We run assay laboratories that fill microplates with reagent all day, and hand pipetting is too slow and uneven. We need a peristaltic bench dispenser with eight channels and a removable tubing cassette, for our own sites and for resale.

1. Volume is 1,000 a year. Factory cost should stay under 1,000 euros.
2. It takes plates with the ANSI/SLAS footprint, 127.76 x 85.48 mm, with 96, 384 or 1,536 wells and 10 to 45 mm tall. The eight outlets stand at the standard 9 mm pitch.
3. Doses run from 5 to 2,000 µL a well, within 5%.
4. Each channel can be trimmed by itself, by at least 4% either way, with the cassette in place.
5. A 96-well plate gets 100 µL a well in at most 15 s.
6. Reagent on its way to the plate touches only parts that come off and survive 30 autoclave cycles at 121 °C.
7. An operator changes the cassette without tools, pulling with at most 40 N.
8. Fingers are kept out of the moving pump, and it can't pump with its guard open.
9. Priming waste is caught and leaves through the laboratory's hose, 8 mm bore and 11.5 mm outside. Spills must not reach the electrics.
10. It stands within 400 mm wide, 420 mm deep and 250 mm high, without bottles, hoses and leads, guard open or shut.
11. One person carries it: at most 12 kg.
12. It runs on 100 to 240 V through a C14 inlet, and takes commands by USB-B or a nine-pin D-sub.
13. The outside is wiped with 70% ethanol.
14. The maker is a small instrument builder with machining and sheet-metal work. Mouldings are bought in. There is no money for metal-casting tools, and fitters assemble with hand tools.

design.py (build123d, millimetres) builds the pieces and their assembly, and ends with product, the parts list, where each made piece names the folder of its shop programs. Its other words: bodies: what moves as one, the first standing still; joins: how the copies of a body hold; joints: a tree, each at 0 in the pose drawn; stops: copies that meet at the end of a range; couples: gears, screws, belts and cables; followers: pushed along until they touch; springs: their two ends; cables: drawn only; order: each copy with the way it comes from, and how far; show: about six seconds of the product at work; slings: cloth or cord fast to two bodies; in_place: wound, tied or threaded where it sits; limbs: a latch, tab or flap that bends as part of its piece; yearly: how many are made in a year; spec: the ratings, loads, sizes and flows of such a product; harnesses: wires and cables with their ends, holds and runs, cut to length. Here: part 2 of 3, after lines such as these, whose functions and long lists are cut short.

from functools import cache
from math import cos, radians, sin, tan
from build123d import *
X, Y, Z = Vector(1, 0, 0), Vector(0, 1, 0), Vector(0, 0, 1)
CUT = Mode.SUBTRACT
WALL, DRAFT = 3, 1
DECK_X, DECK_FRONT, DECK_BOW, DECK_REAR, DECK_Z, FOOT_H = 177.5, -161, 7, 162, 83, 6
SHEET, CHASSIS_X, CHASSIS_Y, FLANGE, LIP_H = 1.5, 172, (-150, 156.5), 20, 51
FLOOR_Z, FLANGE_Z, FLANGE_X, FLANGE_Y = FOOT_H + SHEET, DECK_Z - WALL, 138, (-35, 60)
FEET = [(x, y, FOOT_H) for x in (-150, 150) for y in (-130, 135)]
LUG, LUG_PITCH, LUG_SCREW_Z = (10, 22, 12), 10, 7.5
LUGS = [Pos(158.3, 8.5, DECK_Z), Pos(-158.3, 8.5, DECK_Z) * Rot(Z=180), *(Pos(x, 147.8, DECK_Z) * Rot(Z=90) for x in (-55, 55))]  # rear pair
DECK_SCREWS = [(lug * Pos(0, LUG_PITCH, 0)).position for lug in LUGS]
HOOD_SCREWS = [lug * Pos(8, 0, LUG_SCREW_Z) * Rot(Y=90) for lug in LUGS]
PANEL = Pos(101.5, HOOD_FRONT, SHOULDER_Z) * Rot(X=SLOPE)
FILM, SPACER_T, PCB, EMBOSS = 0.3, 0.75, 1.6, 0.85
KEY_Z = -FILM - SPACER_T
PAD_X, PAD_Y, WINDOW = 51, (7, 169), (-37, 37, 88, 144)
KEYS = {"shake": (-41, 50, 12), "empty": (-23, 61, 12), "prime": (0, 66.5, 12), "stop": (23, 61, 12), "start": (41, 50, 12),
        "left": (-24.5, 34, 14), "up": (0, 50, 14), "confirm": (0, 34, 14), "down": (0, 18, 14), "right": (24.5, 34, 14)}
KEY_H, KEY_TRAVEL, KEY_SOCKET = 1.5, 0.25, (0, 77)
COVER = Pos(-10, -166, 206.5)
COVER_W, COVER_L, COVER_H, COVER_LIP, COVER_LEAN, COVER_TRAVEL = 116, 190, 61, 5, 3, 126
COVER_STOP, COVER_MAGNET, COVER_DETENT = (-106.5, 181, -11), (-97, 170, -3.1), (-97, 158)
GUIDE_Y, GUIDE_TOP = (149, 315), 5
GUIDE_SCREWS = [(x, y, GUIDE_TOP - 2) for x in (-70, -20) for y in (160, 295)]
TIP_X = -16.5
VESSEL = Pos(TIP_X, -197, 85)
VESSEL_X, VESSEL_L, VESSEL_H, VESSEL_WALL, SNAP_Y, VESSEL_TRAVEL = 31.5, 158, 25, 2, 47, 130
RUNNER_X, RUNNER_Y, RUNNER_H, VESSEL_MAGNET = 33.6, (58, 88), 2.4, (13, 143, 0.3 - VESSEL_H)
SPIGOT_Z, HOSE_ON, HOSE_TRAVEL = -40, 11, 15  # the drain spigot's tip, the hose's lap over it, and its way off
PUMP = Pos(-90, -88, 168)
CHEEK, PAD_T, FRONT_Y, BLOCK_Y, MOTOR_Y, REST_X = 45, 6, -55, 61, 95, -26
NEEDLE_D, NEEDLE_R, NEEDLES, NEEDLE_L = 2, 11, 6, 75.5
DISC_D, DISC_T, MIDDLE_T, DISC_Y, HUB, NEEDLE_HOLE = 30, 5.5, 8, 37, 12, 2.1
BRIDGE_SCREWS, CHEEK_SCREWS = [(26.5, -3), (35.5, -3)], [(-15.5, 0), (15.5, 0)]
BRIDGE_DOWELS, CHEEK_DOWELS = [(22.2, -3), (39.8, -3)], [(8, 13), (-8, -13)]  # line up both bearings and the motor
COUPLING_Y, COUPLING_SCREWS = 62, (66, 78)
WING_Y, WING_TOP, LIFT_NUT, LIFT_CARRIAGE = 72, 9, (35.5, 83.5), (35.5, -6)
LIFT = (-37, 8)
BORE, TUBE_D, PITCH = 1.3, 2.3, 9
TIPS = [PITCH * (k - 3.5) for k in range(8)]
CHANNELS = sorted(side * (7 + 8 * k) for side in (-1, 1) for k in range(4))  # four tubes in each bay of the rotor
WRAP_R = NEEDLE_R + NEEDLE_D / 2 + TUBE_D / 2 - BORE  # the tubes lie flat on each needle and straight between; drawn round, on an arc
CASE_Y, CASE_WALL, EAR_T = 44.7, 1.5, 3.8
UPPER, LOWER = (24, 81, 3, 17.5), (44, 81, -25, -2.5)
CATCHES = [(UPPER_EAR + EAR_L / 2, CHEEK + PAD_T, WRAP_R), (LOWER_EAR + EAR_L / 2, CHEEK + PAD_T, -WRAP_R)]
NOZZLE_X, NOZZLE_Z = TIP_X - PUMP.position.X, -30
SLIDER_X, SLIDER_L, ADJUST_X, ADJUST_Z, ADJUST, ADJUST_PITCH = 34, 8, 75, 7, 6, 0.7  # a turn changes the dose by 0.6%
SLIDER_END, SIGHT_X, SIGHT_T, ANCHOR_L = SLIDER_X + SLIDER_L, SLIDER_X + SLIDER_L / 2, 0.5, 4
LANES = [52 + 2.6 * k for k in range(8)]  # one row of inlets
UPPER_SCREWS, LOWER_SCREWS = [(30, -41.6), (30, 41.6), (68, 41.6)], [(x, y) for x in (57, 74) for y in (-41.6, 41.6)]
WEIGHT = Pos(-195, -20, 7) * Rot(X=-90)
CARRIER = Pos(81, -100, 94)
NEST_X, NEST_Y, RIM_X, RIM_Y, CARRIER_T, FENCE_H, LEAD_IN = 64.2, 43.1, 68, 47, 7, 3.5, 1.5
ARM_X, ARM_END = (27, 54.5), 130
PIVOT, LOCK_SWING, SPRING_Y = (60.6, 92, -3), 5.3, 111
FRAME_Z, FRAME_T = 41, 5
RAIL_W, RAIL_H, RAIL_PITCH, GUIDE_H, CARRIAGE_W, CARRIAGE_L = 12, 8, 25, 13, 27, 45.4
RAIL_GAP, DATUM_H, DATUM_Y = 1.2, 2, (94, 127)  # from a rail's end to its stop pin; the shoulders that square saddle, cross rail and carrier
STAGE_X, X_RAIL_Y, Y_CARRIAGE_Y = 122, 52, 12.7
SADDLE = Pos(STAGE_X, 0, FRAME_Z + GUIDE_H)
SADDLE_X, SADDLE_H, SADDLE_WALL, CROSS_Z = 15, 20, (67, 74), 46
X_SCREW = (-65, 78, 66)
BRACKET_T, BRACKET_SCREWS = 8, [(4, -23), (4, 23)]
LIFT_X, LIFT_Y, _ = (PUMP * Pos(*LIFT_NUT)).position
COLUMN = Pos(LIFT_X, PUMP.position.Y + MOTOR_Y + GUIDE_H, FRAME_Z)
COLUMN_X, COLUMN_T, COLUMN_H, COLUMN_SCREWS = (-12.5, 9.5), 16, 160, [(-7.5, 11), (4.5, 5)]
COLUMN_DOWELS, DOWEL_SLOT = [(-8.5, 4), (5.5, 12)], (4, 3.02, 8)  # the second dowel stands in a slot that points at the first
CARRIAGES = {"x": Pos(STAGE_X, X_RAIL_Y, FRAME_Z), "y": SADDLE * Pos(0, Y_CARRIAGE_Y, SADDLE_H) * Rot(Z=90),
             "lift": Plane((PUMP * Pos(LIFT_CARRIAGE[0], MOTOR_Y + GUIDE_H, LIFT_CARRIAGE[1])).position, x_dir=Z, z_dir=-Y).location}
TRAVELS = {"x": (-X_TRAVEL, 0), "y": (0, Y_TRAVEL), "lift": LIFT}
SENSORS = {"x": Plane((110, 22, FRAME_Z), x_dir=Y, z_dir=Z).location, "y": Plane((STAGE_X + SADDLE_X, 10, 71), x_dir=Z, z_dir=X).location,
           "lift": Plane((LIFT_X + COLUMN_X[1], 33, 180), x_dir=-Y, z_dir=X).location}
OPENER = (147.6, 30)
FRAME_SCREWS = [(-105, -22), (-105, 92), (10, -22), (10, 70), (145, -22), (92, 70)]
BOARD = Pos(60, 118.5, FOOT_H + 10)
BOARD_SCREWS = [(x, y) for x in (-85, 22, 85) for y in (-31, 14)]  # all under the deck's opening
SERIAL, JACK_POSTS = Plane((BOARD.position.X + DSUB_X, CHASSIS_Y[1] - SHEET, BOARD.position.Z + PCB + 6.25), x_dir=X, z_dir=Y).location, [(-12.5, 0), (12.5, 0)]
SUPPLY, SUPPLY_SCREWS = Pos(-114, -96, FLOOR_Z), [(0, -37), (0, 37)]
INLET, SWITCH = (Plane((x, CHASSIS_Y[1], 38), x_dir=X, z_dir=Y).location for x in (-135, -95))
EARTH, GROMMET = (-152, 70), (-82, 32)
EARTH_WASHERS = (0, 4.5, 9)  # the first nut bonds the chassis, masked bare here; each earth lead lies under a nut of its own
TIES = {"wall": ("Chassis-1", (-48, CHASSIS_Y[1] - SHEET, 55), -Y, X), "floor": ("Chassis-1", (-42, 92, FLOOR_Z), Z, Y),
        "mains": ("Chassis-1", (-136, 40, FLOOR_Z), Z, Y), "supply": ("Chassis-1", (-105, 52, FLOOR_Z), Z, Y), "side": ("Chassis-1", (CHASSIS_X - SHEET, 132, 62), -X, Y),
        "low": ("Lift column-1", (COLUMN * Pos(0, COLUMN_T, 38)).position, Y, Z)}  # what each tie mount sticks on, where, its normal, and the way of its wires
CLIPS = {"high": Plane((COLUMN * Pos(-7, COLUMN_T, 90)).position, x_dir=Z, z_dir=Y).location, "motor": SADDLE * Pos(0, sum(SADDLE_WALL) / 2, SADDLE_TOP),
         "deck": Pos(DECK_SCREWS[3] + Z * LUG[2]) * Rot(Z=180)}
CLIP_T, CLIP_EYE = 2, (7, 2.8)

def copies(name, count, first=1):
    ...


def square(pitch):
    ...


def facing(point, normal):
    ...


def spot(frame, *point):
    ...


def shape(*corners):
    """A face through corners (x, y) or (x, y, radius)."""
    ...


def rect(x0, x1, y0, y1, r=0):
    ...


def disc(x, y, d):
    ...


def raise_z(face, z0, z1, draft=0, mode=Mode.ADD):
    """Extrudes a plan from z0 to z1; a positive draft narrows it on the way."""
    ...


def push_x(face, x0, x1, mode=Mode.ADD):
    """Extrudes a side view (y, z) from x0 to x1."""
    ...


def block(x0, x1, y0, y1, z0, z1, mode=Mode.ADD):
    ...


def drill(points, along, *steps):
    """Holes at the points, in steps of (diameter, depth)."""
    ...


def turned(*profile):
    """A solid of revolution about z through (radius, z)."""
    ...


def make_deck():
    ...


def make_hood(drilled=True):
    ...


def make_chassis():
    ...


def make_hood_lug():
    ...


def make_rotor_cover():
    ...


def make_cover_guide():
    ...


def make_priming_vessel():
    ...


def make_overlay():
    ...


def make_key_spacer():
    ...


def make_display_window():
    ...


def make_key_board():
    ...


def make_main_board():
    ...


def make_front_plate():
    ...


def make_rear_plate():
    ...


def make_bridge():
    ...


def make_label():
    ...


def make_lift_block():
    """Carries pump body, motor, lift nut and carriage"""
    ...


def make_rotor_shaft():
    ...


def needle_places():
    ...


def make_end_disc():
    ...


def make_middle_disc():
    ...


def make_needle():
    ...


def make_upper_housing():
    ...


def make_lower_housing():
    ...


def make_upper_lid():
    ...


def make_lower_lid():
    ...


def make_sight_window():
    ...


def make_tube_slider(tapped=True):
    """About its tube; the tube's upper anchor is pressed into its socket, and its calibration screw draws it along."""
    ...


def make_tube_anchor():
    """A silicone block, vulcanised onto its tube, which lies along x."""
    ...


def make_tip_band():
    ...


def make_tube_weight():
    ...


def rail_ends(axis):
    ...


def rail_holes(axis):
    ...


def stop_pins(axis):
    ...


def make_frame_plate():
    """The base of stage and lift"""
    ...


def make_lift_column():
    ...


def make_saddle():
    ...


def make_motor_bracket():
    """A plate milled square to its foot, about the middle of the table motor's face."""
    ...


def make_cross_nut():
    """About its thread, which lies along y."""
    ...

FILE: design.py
def make_carrier():
    left, right = ARM_X
    screws = Vector(STAGE_X, Y_CARRIAGE_Y, CARRIER.position.Z) - CARRIER.position
    with BuildPart() as carrier:
        raise_z(shape((-RIM_X, -RIM_Y, 5), (RIM_X, -RIM_Y, 5), (RIM_X, 33, 2), (right, RIM_Y, 3), (right, 82, 3), (65, 82, 2), (65, 100, 2), (right, 100, 3),
                      (right, ARM_END, 2), (left - 1, ARM_END, 2), (left - 1, 92, 3), (left, 86, 3), (left, RIM_Y, 3), (-RIM_X, RIM_Y, 5)), -CARRIER_T, FENCE_H)
        block(left - 1, screws.X - CARRIAGE_W / 2, *DATUM_Y, -CARRIER_T - DATUM_H, -CARRIER_T)
        # The nest, open between its three corner fences
        raise_z(rect(-NEST_X, NEST_X, -NEST_Y, NEST_Y), 0, FENCE_H, mode=CUT)
        raise_z(rect(-NEST_X, NEST_X, -NEST_Y, NEST_Y, 1), FENCE_H - LEAD_IN, FENCE_H, -45, CUT)
        for gap in ((-44, 44, -50, 0), (-70, 0, -29, 29), (0, 70, -29, 46), (-44, 30, 0, 52), (20, 45, 30, 73, 4)):
            raise_z(rect(*gap), 0, FENCE_H, mode=CUT)
        drill([(a * (NEST_X - 2), b * (NEST_Y - 2), FENCE_H) for a, b in ((-1, -1), (1, -1), (-1, 1))], -Z, (8.5, FENCE_H))
        raise_z(rect(-25, 46, -36, 36, 5), -CARRIER_T, 0, mode=CUT)
        drill([(-31.5, y, 0) for y in (-31, 31)], -Z, (3.4, CARRIER_T))
        drill([(50, y, FENCE_H) for y in (52, 68)], -Z, (3, CARRIER_T + FENCE_H))
        # The tail: seats of cross nut, locking arm and spring
        block(20, 70, 98, 107, 0, FENCE_H, CUT)
        block(20, 70, 116, ARM_END, 0, FENCE_H, CUT)
        block(20, screws.X + 4, 98, ARM_END, 0, FENCE_H, CUT)
        block(right, 70, 76, 106, PIVOT[2], FENCE_H, CUT)
        drill([PIVOT], -Z, (3, CARRIER_T))
        drill([screws + Vector(x, y, FENCE_H) for x, y in square(20)], -Z, (3.4, 11))
        drill([(right, SPRING_Y, 0)], -X, (4.4, 7))
    return carrier.part


def make_locking_arm():
    """About its pivot; the slanted face pushes the plate's corner."""
    with BuildPart() as arm:
        raise_z(shape((-3.5, 42, 1), (-3.5, -12), (-2.1, -43.8, 1), (5.8, -51.7, 0.5), (9, -47, 1), (7.5, -36, 3), (3.5, -27, 4), (3.5, 42, 1)), 0, 6)
        block(-4, 4, -4.5, 4.5, 5.8, 6, CUT)  # end play under the pivot's head
        drill([(0, 0, 0)], Z, (4.1, 6))
        drill([(-3.5, SPRING_Y - PIVOT[1], 3)], X, (4.4, 2))
    return arm.part


# ---------------------------------------------------------------- Bought parts

# Screws from metal into metal on stage, lift and pump are set with medium thread locker
STANDARD = {
    "Foot": "FOOT 20x6", "Frame standoff": "STANDOFF M4x30", "Board standoff": "STANDOFF M3x10", "Clinch nut": "CLINCH M3",
    "Earth stud": "STUD M4x16", "Earth nut": "ISO4032 M4", "Supply screw": "ISO7045 M3x5", "Board screw": "ISO7045 M3x6",
    "Frame screw": "ISO4762 M4x12", "Rail screw": "ISO4762 M3x8", "Stop pin": "ISO2338 4x16", "Opening pin": "ISO2338 5x60",
    "Sensor screw": "ISO4762 M3x12", "Column screw": "ISO4762 M5x14", "Bracket screw": "ISO4762 M4x12", "Table motor screw": "ISO4762 M3x12",
    "Lift motor screw": "ISO4762 M3x8", "Pump motor screw": "ISO4762 M3x20", "Cross motor screw": "ISO4762 M2.5x10", "Nut screw": "ISO4762 M3x10",
    "Carriage screw": "ISO4762 M3x16", "Carrier screw": "ISO4762 M3x10", "Cross nut screw": "ISO4762 M3x22", "Bridge screw": "ISO4762 M4x14",
    "Pump screw": "ISO4762 M4x20", "Disc screw": "ISO4026 M3x10", "Coupling screw": "ISO4026 M3x5", "Deck screw": "ISO4762 M3x20",
    "Hood screw": "ISO10642 M3x10", "Guide screw": "TAPPING 2.9x8", "Cover stop screw": "TAPPING 4.2x19", "Cover magnet": "MAGNET 6x3",
    "Vessel magnet": "MAGNET 6x3", "Dowel": "ISO2338 3x12", "Bridge dowel": "ISO2338 2x8", "Clip screw": "ISO4762 M3x8"}
HEADS = {2.5: (4.5, 2), 3: (5.5, 2.5), 4: (7, 3), 5: (8.5, 4)}  # head and key of ISO 4762


def sleeve(outside, bore, z0, z1):
    return turned((bore / 2, z0), (outside / 2, z0), (outside / 2, z1), (bore / 2, z1))


def socketed(profile, key, top):
    with BuildPart() as screw:
        add(turned(*profile))
        with BuildSketch(Plane.XY.offset(top)):
            RegularPolygon(key / 2, 6, major_radius=False)
        extrude(amount=-0.6 * key, mode=CUT)
    return screw.part


@cache
def standard(name):
    kind, size = STANDARD[name].split()
    d, length, *_ = *map(float, size.lstrip("M").split("x")), 0
    shank = [(0, -length), (d / 2, -length)]
    match kind:
        case "ISO4762":
            head, key = HEADS[d]
            return socketed([*shank, (d / 2, 0), (head / 2, 0), (head / 2, d), (0, d)], key, d)
        case "ISO7045" | "TAPPING":
            return socketed([*shank, (d / 2, 0), (0.95 * d, 0), (0.95 * d, 0.82 * d, 0.4 * d), (0, 0.82 * d)], 2, 0.82 * d)
        case "ISO10642":
            return socketed([*shank, (d / 2, -1.86), (3.36, 0), (0, 0)], 2, 0)
        case "ISO4026":
            return socketed([*shank, (d / 2, 0), (0, 0)], d / 2, 0)
        case "ISO4032":
            return extrude(RegularPolygon(3.5, 6, major_radius=False) - Circle(d / 2), 3.2)
        case "STANDOFF":
            return sleeve({3: 4.2, 4: 7.1}[d], d, 0, length)
        case "CLINCH":
            return turned((1.5, -0.9), (2.1, -0.9), (2.1, 0), (3.15, 0), (3.15, 1.5), (1.5, 1.5))
        case "FOOT":
            return turned((0, 0), (0, -length), (0.42 * d, -length), (d / 2, 0))
    return sleeve(d, 0, 0, length)


def stepper(size, length, shaft):
    """NEMA 17 or 11, about the middle of its face."""
    pitch, screw, depth = {42: (31, 3, 4.6), 28: (23, 2.5, 3.6)}[size]
    with BuildPart() as motor:
        block(-size / 2, size / 2, -size / 2, size / 2, -length, 0)
        chamfer(motor.edges().filter_by(Axis.Z), (size - pitch) / 4)
        raise_z(disc(0, 0, 22), 0, 2)
        drill([(0, 0, 2)], -Z, (shaft + 0.1, 22.1))
        drill([(x, y, 0) for x, y in square(pitch)], -Z, (screw, depth))
    return motor.part


def pump_motor():
    """With an encoder on its back, whose index gives the needles' angle."""
    with BuildPart() as motor:
        add(stepper(42, 48, 5))
        raise_z(disc(0, 0, 26), -48, -68)
    return motor.part


def pump_motor_shaft():
    with BuildPart() as shaft:
        add(sleeve(5, 0, -20, 22))
        block(-3, 3, 2, 3, 6, 22, CUT)
    return shaft.part


def coupling():
    with BuildPart() as part:
        add(turned((3, 0), (8, 0), (8, 20), (2.5, 20), (2.5, 10), (3, 10)))
        drill([(0, -8, y - COUPLING_Y) for y in COUPLING_SCREWS], Y, (3, 8))
    return part.part


def lead_nut():
    with BuildPart() as nut:
        add(turned((4, -11.5), (5.1, -11.5), (5.1, 0), (11, 0), (11, 3.5), (4, 3.5)))
        drill([way * 8 for way in (X, -X, Y, -Y)], Z, (3.5, 3.5))
    return nut.part


def rail_section(play=0):
    w = RAIL_W / 2 + play
    half = [(w, 0), (w, 4.5), (w - 1, 5.5), (w, 6.5), (w, RAIL_H + play)]
    return shape(*half, *[(-y, z) for y, z in half[::-1]])


def rail(axis):
    first, *_, last = rail_holes(axis)
    with BuildPart() as part:
        push_x(rail_section(), *rail_ends(axis))
        drill([(first + x, 0, RAIL_H) for x in range(0, round(last - first) + 1, RAIL_PITCH)], -Z, (3.5, RAIL_H), (6, 4.5))
    return part.part


def carriage():
    with BuildPart() as part:
        push_x((rect(-CARRIAGE_W / 2, CARRIAGE_W / 2, 3, GUIDE_H) - rail_section(0.03)).face(), -CARRIAGE_L / 2, CARRIAGE_L / 2)
        drill([(x, y, GUIDE_H) for x, y in square(20)], -Z, (3, 3.5))
    return part.part


def home_sensor():
    with BuildPart() as sensor:
        block(-7.5, 15.5, -4, 4, 0, 7)
        drill([(0, 0, 0)], Z, (3.2, 7))
    return sensor.part


def brick(*sizes):
    with BuildPart() as part:
        block(*sizes)
    return part.part


def power_supply():
    with BuildPart() as supply:
        block(-48.5, 48.5, -49.5, 49.5, 0, 30)
        drill([(x, y, 0) for x, y in SUPPLY_SCREWS], Z, (3, 5))
    return supply.part


def snap_in(w, h, depth, mouth):
    """A panel unit with a bezel, two barbs behind the sheet, and a mouth (width, height, depth)."""
    with BuildPart() as unit:
        block(-w / 2, w / 2, -h / 2, h / 2, -depth, 0)
        raise_z(rect(-w / 2 - 1.5, w / 2 + 1.5, -h / 2 - 1.5, h / 2 + 1.5, 1.5), 0, 2)
        push_x(shape((-h / 2, -7), (h / 2, -7), (h / 2 + 0.7, -SHEET), (-h / 2 - 0.7, -SHEET)), -3, 3)
        raise_z(rect(-mouth[0] / 2, mouth[0] / 2, -mouth[1] / 2, mouth[1] / 2), 2 - mouth[2], 2, mode=CUT)
    return unit.part


def mains_inlet():
    with BuildPart() as inlet:
        add(snap_in(27, 31, 20, (24.5, 16.5, 17)))
        for x, y, tip in ((-7, 2, -3), (7, 2, -3), (0, -2, 0)):  # IEC 60320 C14
            block(x - 1, x + 1, y - 2, y + 2, -15, tip)
    return inlet.part


def rocker():
    with BuildPart() as part:
        push_x(shape((-6.5, -1.5), (0, -4), (6.5, -1.5), (7, 2.5), (0, 3.5), (-6.5, 6)), -5, 5)
    return part.part


def tie_mount():
    with BuildPart() as mount:
        block(-6, 6, -6, 6, 0, 1)
        block(-3.5, 3.5, -2, 2, 1, 3.6)
        block(-1.6, 1.6, -2, 2, 1, 2.5, CUT)
    return mount.part


def cable_clip():
    y, z = CLIP_EYE
    with BuildPart() as clip:
        push_x((rect(-4, y, 0, CLIP_T) + disc(y, z, 2 * z) - disc(y, z, 3.6)).face(), -4, 4)
        drill([(0, 0, 0)], Z, (3.4, CLIP_T))
    return clip.part


def serial_socket():
    """D-sub 9 to IEC 60807-3, about the middle of its flange's face."""
    shell = lambda t: shape((-8.9 - t, -4.1 - t, 2), (8.9 + t, -4.1 - t, 2), (7.4 + t, 4.1 + t, 2), (-7.4 - t, 4.1 + t, 2))
    with BuildPart() as part:
        block(-15.4, 15.4, -6.25, 6.25, -10, 0)
        raise_z((shell(0.4) - shell(0)).face(), 0, 6)
        for k in range(9):
            raise_z(disc(1.385 * (k - 4), 1.42 if k % 2 else -1.42, 1), 0, 5)
        drill([(x, y, 0) for x, y in JACK_POSTS], -Z, (3, 6))
    return part.part


def jack_post():
    with BuildPart() as post:
        with BuildSketch():
            RegularPolygon(2.5, 6, major_radius=False)
        extrude(amount=4.5)
        add(sleeve(3, 0, -6, 0))
        drill([(0, 0, 4.5)], -Z, (2.85, 4))
    return post.part


def ball_catch():
    return turned((0, -5), (2, -5), (2, 0), (1.52, 0), (1.52, -3), (0, -3))


def key_switch():
    with BuildPart() as switch:
        block(-2.6, 2.6, -2.6, 2.6, 0, 0.8)
        drill([(0, 0, 0.8)], -Z, (2.06, 0.4 + KEY_TRAVEL))
    return switch.part


def hose(path, outside, bore):
    with BuildPart() as part:
        with BuildSketch(Plane(path @ 0, z_dir=path % 0)):
            Circle(outside / 2)
            Circle(bore / 2, mode=CUT)
        sweep(path=path)
    return part.part


def pump_tube(k):
    """From its tip, round the rotor, to the front of the upper half."""
    y, lane = CHANNELS[k], LANES[k]
    foot, rib = Vector(NOZZLE_X, TIPS[k], -WRAP_R), Vector(LOWER[0] + 11, y, -WRAP_R)
    fan = (rib - foot).normalized()
    with BuildLine() as path:
        run = Line((NOZZLE_X, TIPS[k], LOWER[2] + 3.5), foot - Z * 5)
        for bend_to, line_to in ((foot + fan * 5, rib - fan * 2), (rib - X * 2, (0, y, -WRAP_R)),
                                 ((0, y, WRAP_R), (lane - 4, y, WRAP_R)), ((lane, y - 4, WRAP_R), (lane, FRONT_Y, WRAP_R))):
            TangentArc(run @ 1, bend_to, tangent=run % 1)
            run = Line(bend_to, line_to)
    return hose(path.wire(), TUBE_D, BORE)


# The drain: an elbow from the spigot down to the bench, then a hose that loops back over it
JOINT, JOINT_WAY = Vector(21, -206, 5.8), Vector(0.5, -0.866, 0)
DRAIN, SPIGOT, HOSE_END = VESSEL.position, spot(VESSEL, 0, 0, SPIGOT_Z), Vector(33, -199, 28)


def drain_elbow():
    with BuildLine() as path:
        Line(SPIGOT + Z * HOSE_ON, SPIGOT - Z)
        Spline(SPIGOT - Z, (-4, -189, 22), JOINT - JOINT_WAY * 10, tangents=(-Z, JOINT_WAY))
        Line(JOINT - JOINT_WAY * 10, JOINT)
    return hose(path.wire(), 11.5, 8)


def drain_hose():
    with BuildLine() as path:
        run = Line(JOINT, JOINT + JOINT_WAY * 30)
        for point in ((-10, -300, JOINT.Z), (-66, -293, JOINT.Z), (-76, -225, 20), HOSE_END):
            run = TangentArc(run @ 1, point, tangent=run % 1)
    return hose(path.wire(), 11.5, 8)


NUTS = [Plane((STAGE_X + SADDLE_X, *X_SCREW[1:]), x_dir=-Z, z_dir=X).location, PUMP * Pos(*LIFT_NUT, WING_TOP)]
MOTORS = {"table": Plane(X_SCREW, x_dir=Y, z_dir=X).location, "lift": Pos(LIFT_X, LIFT_Y, FRAME_Z - FRAME_T),
          "cross": SADDLE * Pos(0, SADDLE_WALL[1], CROSS_Z) * Rot(X=90), "pump": PUMP * Pos(0, MOTOR_Y, 0) * Rot(X=90)}
LEAD_SCREWS = {"table": (8, 210, 2, 4), "lift": (8, 160, 2, 1), "cross": (5, 57, 0.8, 1)}  # diameter, length, pitch, starts
ROTOR = PUMP * Rot(X=-90)
CROSS_NUT = SADDLE * Pos(0, Y_CARRIAGE_Y + 10, CROSS_Z)
SPRING_X = (ARM_X[1] - 7, PIVOT[0] - 1.5)
COVER_SENSOR = COVER * Pos(COVER_MAGNET[0] - 7, COVER_MAGNET[1] - 6, GUIDE_TOP)  # one half of the reed lies above and beside the magnet's pole
VESSEL_SENSOR = VESSEL * Pos(VESSEL_MAGNET[0], VESSEL_MAGNET[1] - 6, -VESSEL_H - WALL) * Rot(Y=180)
DETENTS = [*(PUMP * facing(p, -Y) for p in CATCHES), COVER * facing((*COVER_DETENT, 0.4), -Z)]
LIDS = [PUMP * Pos(Z=UPPER[2]) * Rot(X=180), PUMP * Pos(Z=LOWER[3])]


def make_lock_spring():
    return sleeve(4, 3, 0, SPRING_X[1] - SPRING_X[0])


def lead_screw(axis):
    return MOTORS[axis] * sleeve(LEAD_SCREWS[axis][0], 0, -20, LEAD_SCREWS[axis][1])


def place(name, frame, points, z=0, flip=False):
    """Copies of a standard part at the points (x, y) of a frame."""
    return [frame * Pos(x, y, z) * Rot(X=180 * flip) * standard(name) for x, y, *_ in points]


if __name__ == "__main__":
    here, front_view = Location(), PUMP * Rot(X=90)
    lug, needle, end_disc, slider, anchor, sensor = make_hood_lug(), make_needle(), make_end_disc(), make_tube_slider(), make_tube_anchor(), home_sensor()
    lid_screw = socketed([(0, -8), (1.1, -8), (1.1, -1.1), (2.1, -0.1), (0, -0.1)], 1.3, -0.1)
    calibration_screw = socketed([(0, -50), (2, -50), (2, 0), (3.5, 0), (3.5, 4), (0, 4)], 3, 4)
    assembly = Compound(children=[
        make_chassis(),  # Chassis-1
        *place("Foot", here, FEET, FOOT_H),  # Foot
        *place("Frame standoff", here, FRAME_SCREWS, FOOT_H),  # Frame standoff
        *place("Board standoff", BOARD, BOARD_SCREWS, -10),  # Board standoff
        *place("Clinch nut", here, DECK_SCREWS, FLANGE_Z - SHEET, True),  # Clinch nut
        *place("Earth stud", here, [EARTH], FOOT_H),  # Earth stud
        *[Pos(*EARTH, FLOOR_Z + z + 0.5) * standard("Earth nut") for z in EARTH_WASHERS],  # Earth nut
        *[Pos(*EARTH, FLOOR_Z + z) * sleeve(8, 4.3, 0, 0.5) for z in EARTH_WASHERS],  # Toothed washer
        SUPPLY * power_supply(),  # Power supply-1
        *place("Supply screw", SUPPLY, SUPPLY_SCREWS, -SHEET, True),  # Supply screw
        INLET * mains_inlet(),  # Mains inlet-1
        SWITCH * snap_in(13, 19.2, 14, (10.1, 16.5, 6.05)),  # Mains switch-1
        SWITCH * rocker(),  # Rocker-1
        BOARD * make_main_board(),  # Main board-1
        *place("Board screw", BOARD, BOARD_SCREWS, PCB),  # Board screw
        SERIAL * serial_socket(),  # Serial socket-1
        *[SERIAL * Pos(x, y, SHEET) * jack_post() for x, y in JACK_POSTS],  # Jack post
        Pos(Z=FRAME_Z - FRAME_T) * make_frame_plate(),  # Frame plate-1
        *place("Frame screw", here, FRAME_SCREWS, FRAME_Z),  # Frame screw
        COLUMN * make_lift_column(),  # Lift column-1
        *place("Column screw", COLUMN, COLUMN_SCREWS, -FRAME_T, True),  # Column screw
        *place("Dowel", COLUMN, COLUMN_DOWELS, -FRAME_T),  # Dowel
        *place("Dowel", front_view, CHEEK_DOWELS, -BLOCK_Y - 5),  # Dowel
        CARRIAGES["x"] * rail("x"),  # Table rail-1
        CARRIAGES["y"] * rail("y"),  # Cross rail-1
        CARRIAGES["lift"] * rail("lift"),  # Lift rail-1
        CARRIAGES["x"] * carriage(),  # Table carriage-1
        CARRIAGES["y"] * carriage(),  # Cross carriage-1
        CARRIAGES["lift"] * carriage(),  # Lift carriage-1
        *[at * Pos(x, 0, 3.5) * standard("Rail screw") for axis, at in CARRIAGES.items() for x in rail_holes(axis)],  # Rail screw
        *[at * Pos(Z=-FRAME_T) * standard("Stop pin") for axis in CARRIAGES for at in stop_pins(axis)],  # Stop pin
        *place("Opening pin", here, [OPENER], FRAME_Z - FRAME_T),  # Opening pin
        *[at * sensor for at in SENSORS.values()],  # Home sensor
        *[at * Pos(Z=7) * standard("Sensor screw") for at in SENSORS.values()],  # Sensor screw
        Pos(X_SCREW) * make_motor_bracket(),  # Motor bracket-1
        *place("Bracket screw", Pos(X_SCREW[:2]), BRACKET_SCREWS, FRAME_Z - FRAME_T, True),  # Bracket screw
        MOTORS["table"] * stepper(42, 34, 8),  # Table motor-1
        MOTORS["lift"] * stepper(42, 26, 8),  # Lift motor-1
        MOTORS["cross"] * stepper(28, 32, 5),  # Cross motor-1
        MOTORS["pump"] * pump_motor(),  # Pump motor-1
        lead_screw("table"),  # Table spindle-1
        lead_screw("lift"),  # Lift spindle-1
        lead_screw("cross"),  # Cross spindle-1
        MOTORS["pump"] * pump_motor_shaft(),  # Pump motor shaft-1
        *place("Table motor screw", MOTORS["table"], square(31), BRACKET_T),  # Table motor screw
        *place("Lift motor screw", MOTORS["lift"], square(31), FRAME_T),  # Lift motor screw
        *place("Cross motor screw", MOTORS["cross"], square(23), SADDLE_WALL[1] - SADDLE_WALL[0]),  # Cross motor screw
        *place("Pump motor screw", MOTORS["pump"], square(31), 16),  # Pump motor screw
        NUTS[0] * lead_nut(),  # Table nut-1
        NUTS[1] * lead_nut(),  # Lift nut-1
        *[at * Pos(0, y, 3.5) * standard("Nut screw") for at in NUTS for y in (-8, 8)],  # Nut screw
        SADDLE * make_saddle(),  # Saddle-1
        *[s for axis in ("x", "lift") for s in place("Carriage screw", CARRIAGES[axis], square(20), GUIDE_H + 13)],  # Carriage screw
        CARRIER * make_carrier(),  # Carrier-1
        *place("Carrier screw", CARRIAGES["y"], square(20)[:2], GUIDE_H + CARRIER_T),  # Carrier screw
        CROSS_NUT * make_cross_nut(),  # Cross nut-1
        *place("Cross nut screw", CROSS_NUT, [(-10, 0), (10, 0)], 6),  # Cross nut screw
        CARRIER * Pos(PIVOT) * make_locking_arm(),  # Locking arm-1
        CARRIER * Pos(PIVOT) * socketed([(0, -4), (1.5, -4), (1.5, 0), (2, 0), (2, 6), (3.5, 6), (3.5, 9), (0, 9)], 2, 9),  # Pivot screw-1
        CARRIER * facing((SPRING_X[0], SPRING_Y, 0), X) * make_lock_spring(),  # Lock spring-1
        PUMP * make_lift_block(),  # Lift block-1
        PUMP * make_rear_plate(),  # Rear plate-1
        *[at * ball_catch() for at in DETENTS],  # Ball catch
        *[at * Pos(Z=-0.5) * Sphere(1.5) for at in DETENTS],  # Catch ball
        PUMP * make_bridge(),  # Bridge-1
        *[pin for z in (-CHEEK - 3, CHEEK - 5) for pin in place("Bridge dowel", front_view, BRIDGE_DOWELS, z)],  # Bridge dowel
        PUMP * make_front_plate(),  # Front plate-1
        *place("Bridge screw", front_view, BRIDGE_SCREWS, -CHEEK - 5.5, True),  # Bridge screw
        *place("Bridge screw", front_view, BRIDGE_SCREWS, CHEEK + 5.5),  # Bridge screw
        *place("Pump screw", front_view, CHEEK_SCREWS, -CHEEK - 5),  # Pump screw
        front_view * Pos(18.5, 0, -FRONT_Y) * make_label(),  # Label-1
        ROTOR * make_rotor_shaft(),  # Rotor shaft-1
        *[ROTOR * Rot(Y=turn) * Pos(Z=-DISC_Y) * end_disc for turn in (0, 180)],  # End disc
        ROTOR * make_middle_disc(),  # Middle disc-1
        *[ROTOR * Pos(p) * needle for p in needle_places()],  # Needle
        *place("Disc screw", PUMP, [(0, y) for y in (-DISC_Y, 0, DISC_Y)], 13.5),  # Disc screw
        *[ROTOR * Pos(Z=z) * sleeve(8.9, 6, 0, 5) for z in (-CHEEK - 5, CHEEK)],  # Bearing inner ring
        *[ROTOR * Pos(Z=z) * sleeve(15, 9, 0, 5) for z in (-CHEEK - 5, CHEEK)],  # Bearing outer ring
        ROTOR * Pos(Z=COUPLING_Y) * coupling(),  # Coupling-1
        *place("Coupling screw", PUMP, [(0, COUPLING_SCREWS[0])], 7.5),  # Coupling screw
        *place("Coupling screw", PUMP, [(0, COUPLING_SCREWS[1])], 7),  # Coupling screw
        Pos(*GROMMET, FRAME_Z) * turned((6.5, -6), (8.1, -6), (8.1, 0), (9.5, 0), (9.5, 1.5), (6.5, 1.5, 1)),  # Grommet-1
        *[Plane(at, x_dir=way, z_dir=up).location * tie_mount() for _, at, up, way in TIES.values()],  # Tie mount
        *[at * cable_clip() for at in CLIPS.values()],  # Cable clip
        *[CLIPS[name] * Pos(Z=CLIP_T) * standard("Clip screw") for name in ("high", "motor")],  # Clip screw
        make_deck(),  # Deck-1
        *[at * lug for at in LUGS],  # Hood lug
        *place("Deck screw", here, DECK_SCREWS[:3], DECK_Z + LUG[2]),  # Deck screw
        CLIPS["deck"] * Pos(Z=CLIP_T) * standard("Deck screw"),  # Deck screw-4
        make_hood(),  # Hood-1
        *[at * standard("Hood screw") for at in HOOD_SCREWS],  # Hood screw
        COVER * make_cover_guide(),  # Cover guide-1
        *place("Guide screw", COVER, GUIDE_SCREWS, GUIDE_TOP - 2, True),  # Guide screw
        COVER_SENSOR * brick(-4, 4, -12, 12, 0, 5),  # Cover sensor-1
        VESSEL_SENSOR * brick(-4, 4, -12, 12, 0, 5),  # Vessel sensor-1
        COVER * make_rotor_cover(),  # Rotor cover-1
        *place("Cover stop screw", COVER, [COVER_STOP], COVER_STOP[2], True),  # Cover stop screw
        *place("Cover magnet", COVER, [COVER_MAGNET], COVER_MAGNET[2]),  # Cover magnet
        PANEL * Pos(Z=KEY_Z - PCB) * make_key_board(),  # Key board-1
        PANEL * Pos(Z=KEY_Z - PCB) * brick(-42, 42, WINDOW[2] - 4, WINDOW[3] + 5, -5, 0),  # Display-1
        PANEL * Pos(Z=KEY_Z) * make_key_spacer(),  # Key spacer-1
        PANEL * Pos(Z=KEY_Z) * make_display_window(),  # Display window-1
        *[PANEL * Pos(x, y, KEY_Z) * key_switch() for x, y, _ in KEYS.values()],  # Key switch
        *[PANEL * Pos(x, y, KEY_Z) * sleeve(2, 0, 0.4, KEY_H) for x, y, _ in KEYS.values()],  # Key stem
        PANEL * make_overlay(),  # Overlay-1
        VESSEL * make_priming_vessel(),  # Priming vessel-1
        *place("Vessel magnet", VESSEL, [VESSEL_MAGNET], VESSEL_MAGNET[2]),  # Vessel magnet
        drain_elbow(),  # Drain elbow-1
        facing(JOINT, JOINT_WAY) * turned((3, -9), (3.9, -9), (4.7, -5), (4.1, -5), (4.1, 5), (4.7, 5), (3.9, 9), (3, 9)),  # Hose connector-1
        drain_hose(),  # Drain hose-1
        PUMP * make_lower_housing(),  # Lower housing-1
        PUMP * make_upper_housing(),  # Upper housing-1
        LIDS[0] * make_upper_lid(),  # Upper lid-1
        LIDS[1] * make_lower_lid(),  # Lower lid-1
        *[LIDS[0] * Pos(x, -y, CASE_WALL) * lid_screw for x, y in UPPER_SCREWS],  # Lid screw
        *[LIDS[1] * Pos(x, y, CASE_WALL) * lid_screw for x, y in LOWER_SCREWS],  # Lid screw
        PUMP * Pos(SIGHT_X, 0, UPPER[3] - CASE_WALL - SIGHT_T) * make_sight_window(),  # Sight window-1
        PUMP * Pos(NOZZLE_X, 0, LOWER[2] + CASE_WALL) * make_tip_band(),  # Tip band-1
        *[PUMP * Pos(x, y, z) * anchor for x, z in ((LOWER[0] + 1.65, -WRAP_R), (SLIDER_END - ANCHOR_L, WRAP_R)) for y in CHANNELS],  # Tube anchor
        *[PUMP * Pos(SLIDER_END, y, WRAP_R) * Rot(Y=-90) * slider for y in CHANNELS],  # Tube slider
        *[PUMP * facing((ADJUST_X, y, ADJUST_Z), X) * calibration_screw for y in CHANNELS],  # Calibration screw
        PUMP * pump_tube(0),  # Tube H-1
        PUMP * pump_tube(1),  # Tube G-1
        PUMP * pump_tube(2),  # Tube F-1
        PUMP * pump_tube(3),  # Tube E-1
        PUMP * pump_tube(4),  # Tube D-1
        PUMP * pump_tube(5),  # Tube C-1
        PUMP * pump_tube(6),  # Tube B-1
        PUMP * pump_tube(7),  # Tube A-1
        WEIGHT * make_tube_weight(),  # Tube weight-1
    ])


# ---------------------------------------------------------------- Product

def made(material, finish, *names, **more):
    return {name: {"folder": name.lower().replace(" ", "_"), "material": material, "finish": finish, **more} for name in names}


def bought(unit, finish, *names, **more):
    return {name: {"bought": unit, "finish": finish, **more} for name in names}


def thread(male, d, pitch, start, end):
    return {"male": male, "d": d, "pitch": pitch, "from": start, "to": end}


def tapped(points, z0, z1, d=3, pitch=0.5):
    return [thread(False, d, pitch, (x, y, z0), (x, y, z1)) for x, y in points]


def actuator(axis, unit, grams, holes):
    d, length, pitch, _ = LEAD_SCREWS[axis]
    return {**bought(unit, "black paint", f"{axis.title()} motor", grams=grams, threads=holes),
            **bought(unit, "stainless steel", f"{axis.title()} spindle", threads=[thread(True, d, pitch, (0, 0, 3), (0, 0, length))])}


def joint(name, kind, on, moves, at, axis, span=None, **more):
    return {"name": name, "type": kind, "on": on, "moves": moves, "at": at, "axis": axis, **({"range": span} if span else {}), **more}

def turns(axis, mm):
    """Degrees of a lead screw for a move of its slide."""
    return -360 * mm / (LEAD_SCREWS[axis][2] * LEAD_SCREWS[axis][3])


def put(what, way, travel=30, **more):
    return {"put": [what] if isinstance(what, str) else what, "from": way, "travel": travel, **more}


def group(name, first, *steps):
    return {"group": name, "steps": [{"put": [first]}, *steps]}


def act(name, moved, start, finish, grip, at, by, curve, hold="Chassis-1"):
    return {"act": name, "joint": moved, "from": start, "to": finish, "grip": grip, "at": at, "hold": hold, "by": by, "curve": curve, "source": "worked"}


def end(on, by, at, out, **more):
    return {"on": on, "by": by, "at": at, "out": out, **more}


def socket(number):
    return {"board": "Main board-1", "ref": f"J{number}", "keyed": "labelled", "fitted_in_place": True}


def ties(*names):
    return {name: {"tie": f"Tie mount-{k}", "at": Vector(at) + up * 6.2, "along": way} for k, (name, (_, at, up, way)) in enumerate(TIES.items(), 1) if name in names}


def clips(*names):
    return {name: {"by": f"Cable clip-{k}", "at": spot(at, 0, *CLIP_EYE), "along": Plane(at).x_dir} for k, (name, at) in enumerate(CLIPS.items(), 1) if name in names}


def wires(nets, start, finish, size, colours, amps, skip=0):
    return [[net, f"{start}.{k}", f"{finish}.{k + skip}", f"{size} {colour}", amps] for k, (net, colour) in enumerate(zip(nets.split(), colours.split()), 1)]


def motor_wires(axis):
    return wires("{0}B2 {0}B1 {0}A1 {0}A2".format(axis.upper()), f"{axis} plug", axis, "AWG26 flex", "blue red black green", 1.1)


def sensor_wires(axis):
    return wires(f"FUSED24 {axis.upper()}HOME GND", f"{axis} home plug", f"{axis} home", "AWG28 flex", "brown black blue", 0.02)


def link(name, start, finish, via, conductors, *holds, after="Board screw-1"):
    """A harness of the mains side, between two ends."""
    return {"name": name, "after": after, "ends": {"a": start, "b": finish}, "holds": ties(*holds), "runs": [["a", *via, "b"]], "wires": conductors}


def terminal(x):
    return end("Power supply-1", "ferrule", spot(SUPPLY, x, 49.5, 15), Y, row=-X, pitch=9.5)


MAINS, PE = wires("L N", "a", "b", "0.75 mm2", "brown blue", 1), wires("PE", "a", "b", "0.75 mm2", "green-yellow", 0)
RAINBOW = "red black orange yellow green blue violet grey"
HARNESSES = [
    link("Inlet", end("Mains inlet-1", "spade 4.8", spot(INLET, 0, -9, -20), -Y, row=X, pitch=12), end("Mains switch-1", "spade 4.8", spot(SWITCH, 0, -5, -14), -Y, row=-X, pitch=8), [55], MAINS),
    link("Switched mains", end("Mains switch-1", "spade 4.8", spot(SWITCH, 0, 5, -14), -Y, row=-X, pitch=8), terminal(-24), [110, (-122, 95, 22), "mains", 85], MAINS, "mains"),
    link("Earth", end("Mains inlet-1", "spade 4.8", spot(INLET, 0, 4, -20), -Y), end("Earth stud-1", "ring M4", (*EARTH, FLOOR_Z + 3.7), Y, row=Z), [55], PE),
    link("Supply earth", terminal(-38), end("Earth stud-1", "ring M4", (*EARTH, FLOOR_Z + 8.2), -Y, row=Z), [105], PE, after="Earth nut-2"),
    link("Low voltage", socket(1), terminal(-3), [40, "wall", 128, (-66, 122, 34), (-84, 80, 14), "supply", 100], wires("+24V GND", "a", "b", "AWG20", "red black", 2), "wall", "supply"),
    {"name": "Drives", "after": "Clip screw-1",
     "ends": {"pump plug": socket(2), "table plug": socket(3), "lift plug": socket(4), "table home plug": socket(6), "lift home plug": socket(7), "encoder plug": socket(15), "vessel plug": socket(16),
              "pump": end("Pump motor-1", "lead", spot(MOTORS["pump"], 0, 15, -48), Y), "table": end("Table motor-1", "lead", spot(MOTORS["table"], 0, 21, -28), Z),
              "lift": end("Lift motor-1", "JST PH 4", spot(MOTORS["lift"], 10, 21, -20), Y, row=X), "vessel": end("Vessel sensor-1", "JST ZH 2", spot(VESSEL_SENSOR, -4, 6, 2.5), X, row=Y),
              "table home": end("Home sensor-1", "lead", spot(SENSORS["x"], -5, 4, 3.5), -X), "lift home": end("Home sensor-3", "lead", spot(SENSORS["lift"], -7.5, 0, 3.5), Y)},
     "holds": {**ties("floor", "low"), **clips("high"), "head": {"tie": "Pump motor-1", "at": spot(MOTORS["pump"], 0, 15, -64), "along": Y},
               "window": {"by": "tape", "on": "Chassis-1", "at": (45, 18, FLOOR_Z + 1.3), "along": X}, "front": {"by": "tape", "on": "Chassis-1", "at": (72, -25, FLOOR_Z + 1), "along": Y}},
     "runs": [["pump", 17, "head", 135, (-82, 95, 180), (-58, 55, 175), "high"], ["lift home", 60, "high"], ["high", 55, "low"], ["table", 70, "low"], ["low", 148, (*GROMMET, 48), (*GROMMET, 28), "floor"],
              ["lift", 80, "floor"], ["table home", 80, (80, 18, 40), "window", 130, "floor"], ["vessel", 130, (50, -70, 35), (72, -55, 14), "front", 65, "window"],
              *[["floor", length, f"{name} plug"] for name, length in (("pump", 65), ("table", 90), ("lift", 115), ("table home", 75), ("lift home", 90), ("encoder", 70), ("vessel", 105))]],
     "wires": [*motor_wires("pump"), *motor_wires("table"), *motor_wires("lift"), *sensor_wires("table"), *sensor_wires("lift"),
               *wires("+5V GND ENCA ENCB INDEX", "encoder plug", "pump", "AWG28 flex", RAINBOW, 0.05, skip=4), *wires("VESSEL GND", "vessel plug", "vessel", "AWG28", "white black", 0.01)]},
    {"name": "Saddle", "after": "Clip screw-2",
     "ends": {"cross plug": socket(5), "cross home plug": socket(8), "cross": end("Cross motor-1", "lead", spot(MOTORS["cross"], 14, 0, -27), X),
              "cross home": end("Home sensor-2", "lead", spot(SENSORS["y"], -5, -4, 3.5), Y)},
     "holds": {**clips("motor", "deck"), "cheek": {"by": "tape", "on": "Saddle-1", "at": spot(SADDLE, SADDLE_X + 1.2, 45, 16), "along": Y}},
     "runs": [["cross", 60, "motor"], ["cross home", 32, "cheek", 88, (140, 62, 84), (142, 72, 108), "motor"], {"via": ["motor", 190, (40, 78, 124), (8, 110, 112), "deck"], "cover": "braid"},
              ["deck", 90, (64, 132, 86), "cross plug"], ["deck", 90, (64, 132, 86), "cross home plug"]],
     "wires": [*motor_wires("cross"), *sensor_wires("cross")]},
    # Its service loop lies over the board, and lets the hood be lifted off and laid beside the base while plugged
    {"name": "Panel", "after": "Tube weight-1",
     "ends": {"cover plug": socket(9), "keys plug": socket(10), "display plug": socket(11), "keys": {"board": "Key board-1", "ref": "J1"},
              "display": end("Display-1", "JST PH 8", spot(PANEL, 20, 135, KEY_Z - PCB - 5), -Plane(PANEL).z_dir, row=X), "cover": end("Cover sensor-1", "JST ZH 2", spot(COVER_SENSOR, -4, 6, 2.5), -X, row=Y)},
     "holds": {**ties("side"), **{name: {"by": "tape", "on": "Hood-1", "at": at, "along": way} for name, at, way in
                                  (("flank", (-160.5, 90, 185), Y), ("left", (-130, 151, 135), X), ("middle", (12, 150, 172), X), ("right", (145, 149, 150), Z))}},
     "runs": [["cover", 115, "flank", 100, "left", 149, "middle", 150, "right"], ["keys", 125, (125, 100, 160), "right"], ["display", 95, "right"],
              {"via": ["right", 340, (140, 130, 88), (125, 122, 55), (92, 118, 42), (80, 134, 42), (105, 148, 48), (150, 149, 60), "side"], "cover": "braid"},
              ["side", 60, "cover plug"], ["side", 60, "keys plug"], ["side", 60, "display plug"]],
     "wires": [*wires("COVER GND", "cover plug", "cover", "AWG28", "white black", 0.01), *wires("ROW0 ROW1 COL0 COL1 COL2 COL3 COL4", "keys plug", "keys", "AWG28", RAINBOW, 0.01),
               *wires("+5V GND SCK MOSI DC CS LCDRESET GND", "display plug", "display", "AWG28", RAINBOW, 0.16)]},
]

WHITE, BLUE, GREY, NAVY = "#e4e8ee plastic", "#2f7fd0 plastic", "#9b968a anodised aluminium", "#3f68b5 plastic"
TUBES = [f"Tube {row}-1" for row in "HGFEDCBA"]
EIGHT, SNAPS = range(1, 9), (("left", -1), ("right", 1))
ADJUST_TURN = 360 * ADJUST / ADJUST_PITCH
PANEL_UP = Plane(PANEL).z_dir
AXES = {"table": "x", "cross": "y", "lift": "lift"}
FIRST_COLUMN = TIP_X - CARRIER.position.X + 5.5 * PITCH

product = {
    "name": "Microplate reagent dispenser",
    "yearly": 1000,
    "pieces": {
        **made("steel DC01", "#3f80b8 paint", "Chassis"),
        **made("PC-ABS V0", WHITE, "Deck", "Hood"),
        **made("PP", BLUE, "Rotor cover"),
        **made("PP", "#5b92cc plastic", "Priming vessel"),
        **made("aluminium 6061-T6", GREY, "Carrier", "Front plate", "Rear plate", "Bridge", "Lift block"),
        **made("aluminium 6061-T6", "black anodised aluminium", "Frame plate", "Lift column", "Saddle", "Motor bracket"),
        **made("aluminium 6061-T6", "aluminium", "Hood lug"),
        **made("aluminium 6063-T6", "black anodised aluminium", "Cover guide"),
        **made("brass C360", "brass", "Cross nut", threads=[thread(False, 5, 0.8, (0, -5, 0), (0, 5, 0))]),
        **made("acetal (POM)", "white plastic", "Locking arm"),
        **made("acetal (POM)", "black plastic", "End disc", "Middle disc"),
        **made("stainless steel 303", "stainless steel", "Rotor shaft"),
        **made("stainless steel 420", "stainless steel", "Needle"),
        **made("stainless steel 304", "stainless steel", "Lock spring"),
        **made("FR4", "green plastic", "Main board", "Key board"),
        **made("PET", "#c9d6ee plastic", "Overlay", flexible=True),
        **made("PET", "white plastic", "Key spacer", "Label"),
        **made("PC", "clear", "Display window", "Sight window"),
        **made("PP-GF30", NAVY, "Upper housing", "Lower housing", "Upper lid", "Lower lid"),
        **made("PP-GF30", "white plastic", "Tube slider"),
        **made("silicone", "white rubber", "Tube anchor"),
        **made("PP medical", "black plastic", "Tip band"),
        **made("PEEK", "#b8a58a plastic", "Tube weight"),
        **{name: {"bought": size} for name, size in STANDARD.items()},
        **bought("BEARING 696", "stainless steel", "Bearing inner ring", "Bearing outer ring"),
        **bought("shoulder screw 4 x 6, M3, stainless", "stainless steel", "Pivot screw", threads=[thread(True, 3, 0.5, (0, 0, 0), (0, 0, -4))]),
        **bought("countersunk screw for plastics 2.2 x 8, stainless", "stainless steel", "Lid screw", threads=[thread(True, 2.2, -1, (0, 0, -1.1), (0, 0, -8))]),
        **bought("socket cap screw M4 x 50, fully threaded, stainless", "stainless steel", "Calibration screw", threads=[thread(True, 4, ADJUST_PITCH, (0, 0, 0), (0, 0, -50))]),
        **bought("D-sub 9 plug, right-angled, with M3 inserts", "zinc steel", "Serial socket", grams=9, threads=tapped(JACK_POSTS, 0, -6)),
        **bought("D-sub jack post M3 to 4-40", "zinc steel", "Jack post", threads=[thread(True, 3, 0.5, (0, 0, 0), (0, 0, -6))]),
        **bought("P-clip 3.5 for M3", "white plastic", "Cable clip", material="PA6"),
        **actuator("table", "stepper motor NEMA 17 x 34, 24 V 5 W, 0.28 N m, with lead screw Tr8x8", 220, tapped(square(31), 0, -4.6)),
        **actuator("lift", "stepper motor NEMA 17 x 26, 24 V 4 W, 0.16 N m, with lead screw Tr8x2", 160, tapped(square(31), 0, -4.6)),
        **actuator("cross", "stepper motor NEMA 11 x 32, 24 V 3 W, 0.05 N m, with lead screw M5", 110, tapped(square(23), 0, -3.6, 2.5, 0.45)),
        **bought("stepper motor NEMA 17 x 48, 24 V 9 W, 0.5 N m, with indexed encoder", "black paint", "Pump motor", grams=370, threads=tapped(square(31), 0, -4.6)),
        **bought("stepper motor NEMA 17 x 48, 24 V 9 W, 0.5 N m, with indexed encoder", "stainless steel", "Pump motor shaft"),
        **bought("press-in ball plunger 4 x 5, stainless, 3 N", "stainless steel", "Ball catch", "Catch ball"),
        **bought("self-adhesive tie mount 12 x 12", "white plastic", "Tie mount", material="PA6"),
        **bought("push-in cable grommet 16", "black rubber", "Grommet", material="rubber EPDM"),
        **bought("toothed lock washer DIN 6798 M4", "zinc steel", "Toothed washer"),
        **bought("beam coupling 16 x 20, bores 5 and 6", "aluminium", "Coupling", grams=9, threads=[thread(False, 3, 0.5, (0, -8, y - COUPLING_Y), (0, -2, y - COUPLING_Y)) for y in COUPLING_SCREWS]),
        **{k: v for axis, lead in (("Table", 8), ("Lift", 2)) for k, v in bought(f"bronze flange nut Tr8x{lead}", "brass", f"{axis} nut", grams=12, threads=tapped([(0, 0)], -11.5, 3.5, 8, 2)).items()},
        **{f"{name.title()} {part}": {"bought": f"ball linear guide MGN12H, travel {TRAVELS[axis][1] - TRAVELS[axis][0]}", "finish": "stainless steel", "threads": holes}
           for name, axis in AXES.items() for part, holes in (("rail", []), ("carriage", tapped(square(20), GUIDE_H, GUIDE_H - 3.5)))},
        **bought("inductive proximity sensor 24 V NPN, 23 x 8 x 7, range 2.5, with leads", "black plastic", "Home sensor", grams=5),
        **bought("self-adhesive reed switch 24 x 8 x 5, with socket", "black plastic", "Cover sensor", "Vessel sensor", grams=3),
        **bought("enclosed power supply 100-240 V to 24 V 75 W, with terminal cover", "aluminium", "Power supply", grams=300, threads=tapped(SUPPLY_SCREWS, 0, 5)),
        **bought("snap-in mains inlet C14 with fuse T2A 250 V", "black plastic", "Mains inlet", material="PA6", grams=18),
        **bought("snap-in rocker switch, two poles, 250 V 6 A, 5 N", "black plastic", "Mains switch", "Rocker", material="PA6", grams=3),
        **bought("colour display module 3.5 inch, SPI, 5 V 0.8 W", "#3c3f86 plastic", "Display", grams=45),
        **bought("tactile switch 5.2 x 5.2 x 1.5, 1.6 N", "black plastic", "Key switch", "Key stem", material="PA6"),
        **bought("silicone pump tubing 1.3 x 2.3", "clear", *[name[:-2] for name in TUBES], material="silicone", tube=TUBE_D),
        **bought("silicone hose 8 x 11.5, 80 long", "#e6dfcc rubber", "Drain elbow", material="silicone", tube=11.5, prop=True),
        **bought("silicone hose 8 x 11.5, 400 long", "#c9cbc8 rubber", "Drain hose", material="silicone", tube=11.5, prop=True),
        **bought("straight hose connector 8", "white plastic", "Hose connector", material="PP", grams=1, prop=True),
    },
    "bodies": {
        "frame": ["Chassis-1"],
        **{f"{axis} spindle": [f"{axis.title()} spindle-1"] for axis in AXES},
        "saddle": ["Saddle-1", "Table carriage-1", "Table nut-1", "Cross rail-1", "Cross motor-1", "Cable clip-2", "Clip screw-2", "Home sensor-2", "Sensor screw-2", *copies("Nut screw", 2),
                   *copies("Carriage screw", 4), *copies("Rail screw", 2, 5), *copies("Stop pin", 2, 3), *copies("Cross motor screw", 4)],
        "carrier": ["Carrier-1", "Cross carriage-1", "Cross nut-1", "Pivot screw-1", "Lock spring-1", *copies("Carrier screw", 2), *copies("Cross nut screw", 2)],
        "locking arm": ["Locking arm-1"],
        "head": ["Lift block-1", "Lift carriage-1", "Lift nut-1", "Pump motor-1", "Rear plate-1", "Bridge-1", "Front plate-1", "Label-1", *copies("Nut screw", 2, 3),
                 *copies("Carriage screw", 4, 5), *copies("Pump motor screw", 4), *copies("Bridge screw", 4), *copies("Pump screw", 2), *copies("Bearing outer ring", 2),
                 *copies("Dowel", 2, 3), *copies("Bridge dowel", 4), *copies("Ball catch", 2), "Catch ball-2", "Lower housing-1", "Lower lid-1", "Tip band-1", *TUBES, *copies("Lid screw", 4, 4), *copies("Tube anchor", 8)],
        "catch ball": ["Catch ball-1"],  # the lower half's ball gives in the same way
        "cover ball": ["Catch ball-3"],
        "upper half": ["Upper housing-1", "Upper lid-1", "Sight window-1", *copies("Lid screw", 3)],
        **{f"slider {k}": [f"Tube slider-{k}", f"Tube anchor-{k + 8}"] for k in EIGHT},
        **{f"adjuster {k}": [f"Calibration screw-{k}"] for k in EIGHT},
        # Each needle also rolls in its three holes
        "rotor": ["Rotor shaft-1", "Middle disc-1", "Coupling-1", "Pump motor shaft-1", *copies("End disc", 2), *copies("Needle", NEEDLES), *copies("Disc screw", 3),
                  *copies("Coupling screw", 2), *copies("Bearing inner ring", 2)],
        "cover": ["Rotor cover-1", "Cover stop screw-1", "Cover magnet-1"],
        "vessel": ["Priming vessel-1", "Vessel magnet-1"],
        "hose": ["Drain elbow-1", "Hose connector-1", "Drain hose-1"],
        "rocker": ["Rocker-1"],
        **{f"{key} key": [f"Key stem-{k}"] for k, key in enumerate(KEYS, 1)},
    },
    "joins": [
        *[[foot, "Chassis-1", "glue"] for foot in copies("Foot", 4)],
        *[[part, "Chassis-1", "press"] for part in (*copies("Frame standoff", 6), *copies("Board standoff", 6), *copies("Clinch nut", 4), "Earth stud-1")],
        ["Mains inlet-1", "Chassis-1", "snap"], ["Mains switch-1", "Chassis-1", "snap"],
        *[[pin, seat, "press"] for k, seat in enumerate(("Frame plate-1", "Saddle-1", "Lift column-1")) for pin in copies("Stop pin", 2, 2 * k + 1)],
        *[[pin, seat, "press"] for pins, seat in ((copies("Dowel", 2), "Frame plate-1"), (copies("Dowel", 2, 3), "Rear plate-1"), (copies("Bridge dowel", 4), "Bridge-1")) for pin in pins],
        ["Serial socket-1", "Main board-1", "solder"], ["Vessel magnet-1", "Priming vessel-1", "press"], ["Vessel sensor-1", "Deck-1", "glue"],
        ["Opening pin-1", "Frame plate-1", "press"], ["Grommet-1", "Frame plate-1", "press"],
        *[[f"Tie mount-{k}", on, "glue"] for k, (on, *_) in enumerate(TIES.values(), 1)],
        *[[ring, "Rotor shaft-1", "press"] for ring in copies("Bearing inner ring", 2)],
        ["Label-1", "Front plate-1", "glue"], ["Cover magnet-1", "Rotor cover-1", "press"], ["Cover sensor-1", "Cover guide-1", "glue"], ["Ball catch-3", "Cover guide-1", "press"],
        *[[part, "Key board-1", "glue"] for part in ("Hood-1", "Display-1", "Key spacer-1", "Display window-1")],
        ["Overlay-1", "Key spacer-1", "glue"], ["Overlay-1", "Display window-1", "glue"], ["Key spacer-1", "Hood-1", "glue"],
        *[[switch, "Key board-1", "solder"] for switch in copies("Key switch", len(KEYS))],
        ["Hose connector-1", "Drain elbow-1", "press"], ["Drain hose-1", "Hose connector-1", "press"],
        ["Tip band-1", "Lower housing-1", "press"],
        *[[tube, part, how] for k, tube in enumerate(TUBES, 1) for part, how in (("Tip band-1", "press"), (f"Tube anchor-{k}", "overmould"), (f"Tube anchor-{k + 8}", "overmould"))],
        *[[f"Tube anchor-{k + 8}", f"Tube slider-{k}", "press"] for k in EIGHT],
        *[[catch, "Rear plate-1", "press"] for catch in copies("Ball catch", 2)], ["Lower housing-1", "Catch ball-2", "snap"],  # a detent, and the tubes' pull
    ],
    "joints": [
        joint("table", "slide", "frame", "saddle", CARRIAGES["x"].position, X, TRAVELS["x"]),
        joint("cross", "slide", "saddle", "carrier", CARRIAGES["y"].position, Y, TRAVELS["y"]),
        joint("lift", "slide", "frame", "head", CARRIAGES["lift"].position, Z, LIFT),
        *[joint(f"{axis} motor", "hinge", on, f"{axis} spindle", MOTORS[axis].position, way, sorted(turns(axis, mm) for mm in TRAVELS[AXES[axis]]))
          for axis, on, way in (("table", "frame", X), ("cross", "saddle", Y), ("lift", "frame", Z))],
        joint("rotor", "hinge", "head", "rotor", PUMP.position, -Y),
        # The tubes pull it home with 18 N. After 9 it is free: it lifts off into the rest slots, and the lower half then slides out too
        joint("cassette", "slide", "head", "upper half", spot(PUMP, *CATCHES[0]), X, (0, 9), after={"cover": COVER_TRAVEL}, holds_by=["Catch ball-1", "Upper housing-1"]),
        joint("catch", "slide", "head", "catch ball", spot(PUMP, *CATCHES[0]), Y, (0, 1)),
        joint("cover catch", "slide", "frame", "cover ball", DETENTS[2].position, Z, (0, 1)),
        *[joint(f"calibrate {k}", "hinge", "upper half", f"adjuster {k}", spot(PUMP, ADJUST_X, y, ADJUST_Z), X, (-ADJUST_TURN, ADJUST_TURN)) for k, y in zip(EIGHT, CHANNELS)],
        *[joint(f"stretch {k}", "slide", "upper half", f"slider {k}", spot(PUMP, SLIDER_X, y, ADJUST_Z), X, (-ADJUST, ADJUST)) for k, y in zip(EIGHT, CHANNELS)],
        joint("plate lock", "hinge", "carrier", "locking arm", spot(CARRIER, *PIVOT), Z, (-LOCK_SWING, 0)),
        joint("cover", "slide", "frame", "cover", COVER.position, Y, (0, COVER_TRAVEL), holds_by=["Catch ball-3", "Rotor cover-1"]),
        joint("vessel", "slide", "frame", "vessel", DRAIN, -Y, (0, VESSEL_TRAVEL), comes_out=True, holds_by=["Priming vessel-1", "Deck-1"]),
        joint("hose", "slide", "vessel", "hose", SPIGOT, -Z, (0, HOSE_TRAVEL), loose=True, holds_by=["Drain elbow-1", "Priming vessel-1"]),
        joint("power", "hinge", "frame", "rocker", SWITCH.position, -X, (0, 20), holds_by=["Mains switch-1", "Rocker-1"]),
        *[joint(key, "slide", "frame", f"{key} key", spot(PANEL, x, y, 0), -PANEL_UP, (0, KEY_TRAVEL)) for key, (x, y, _) in KEYS.items()],
    ],
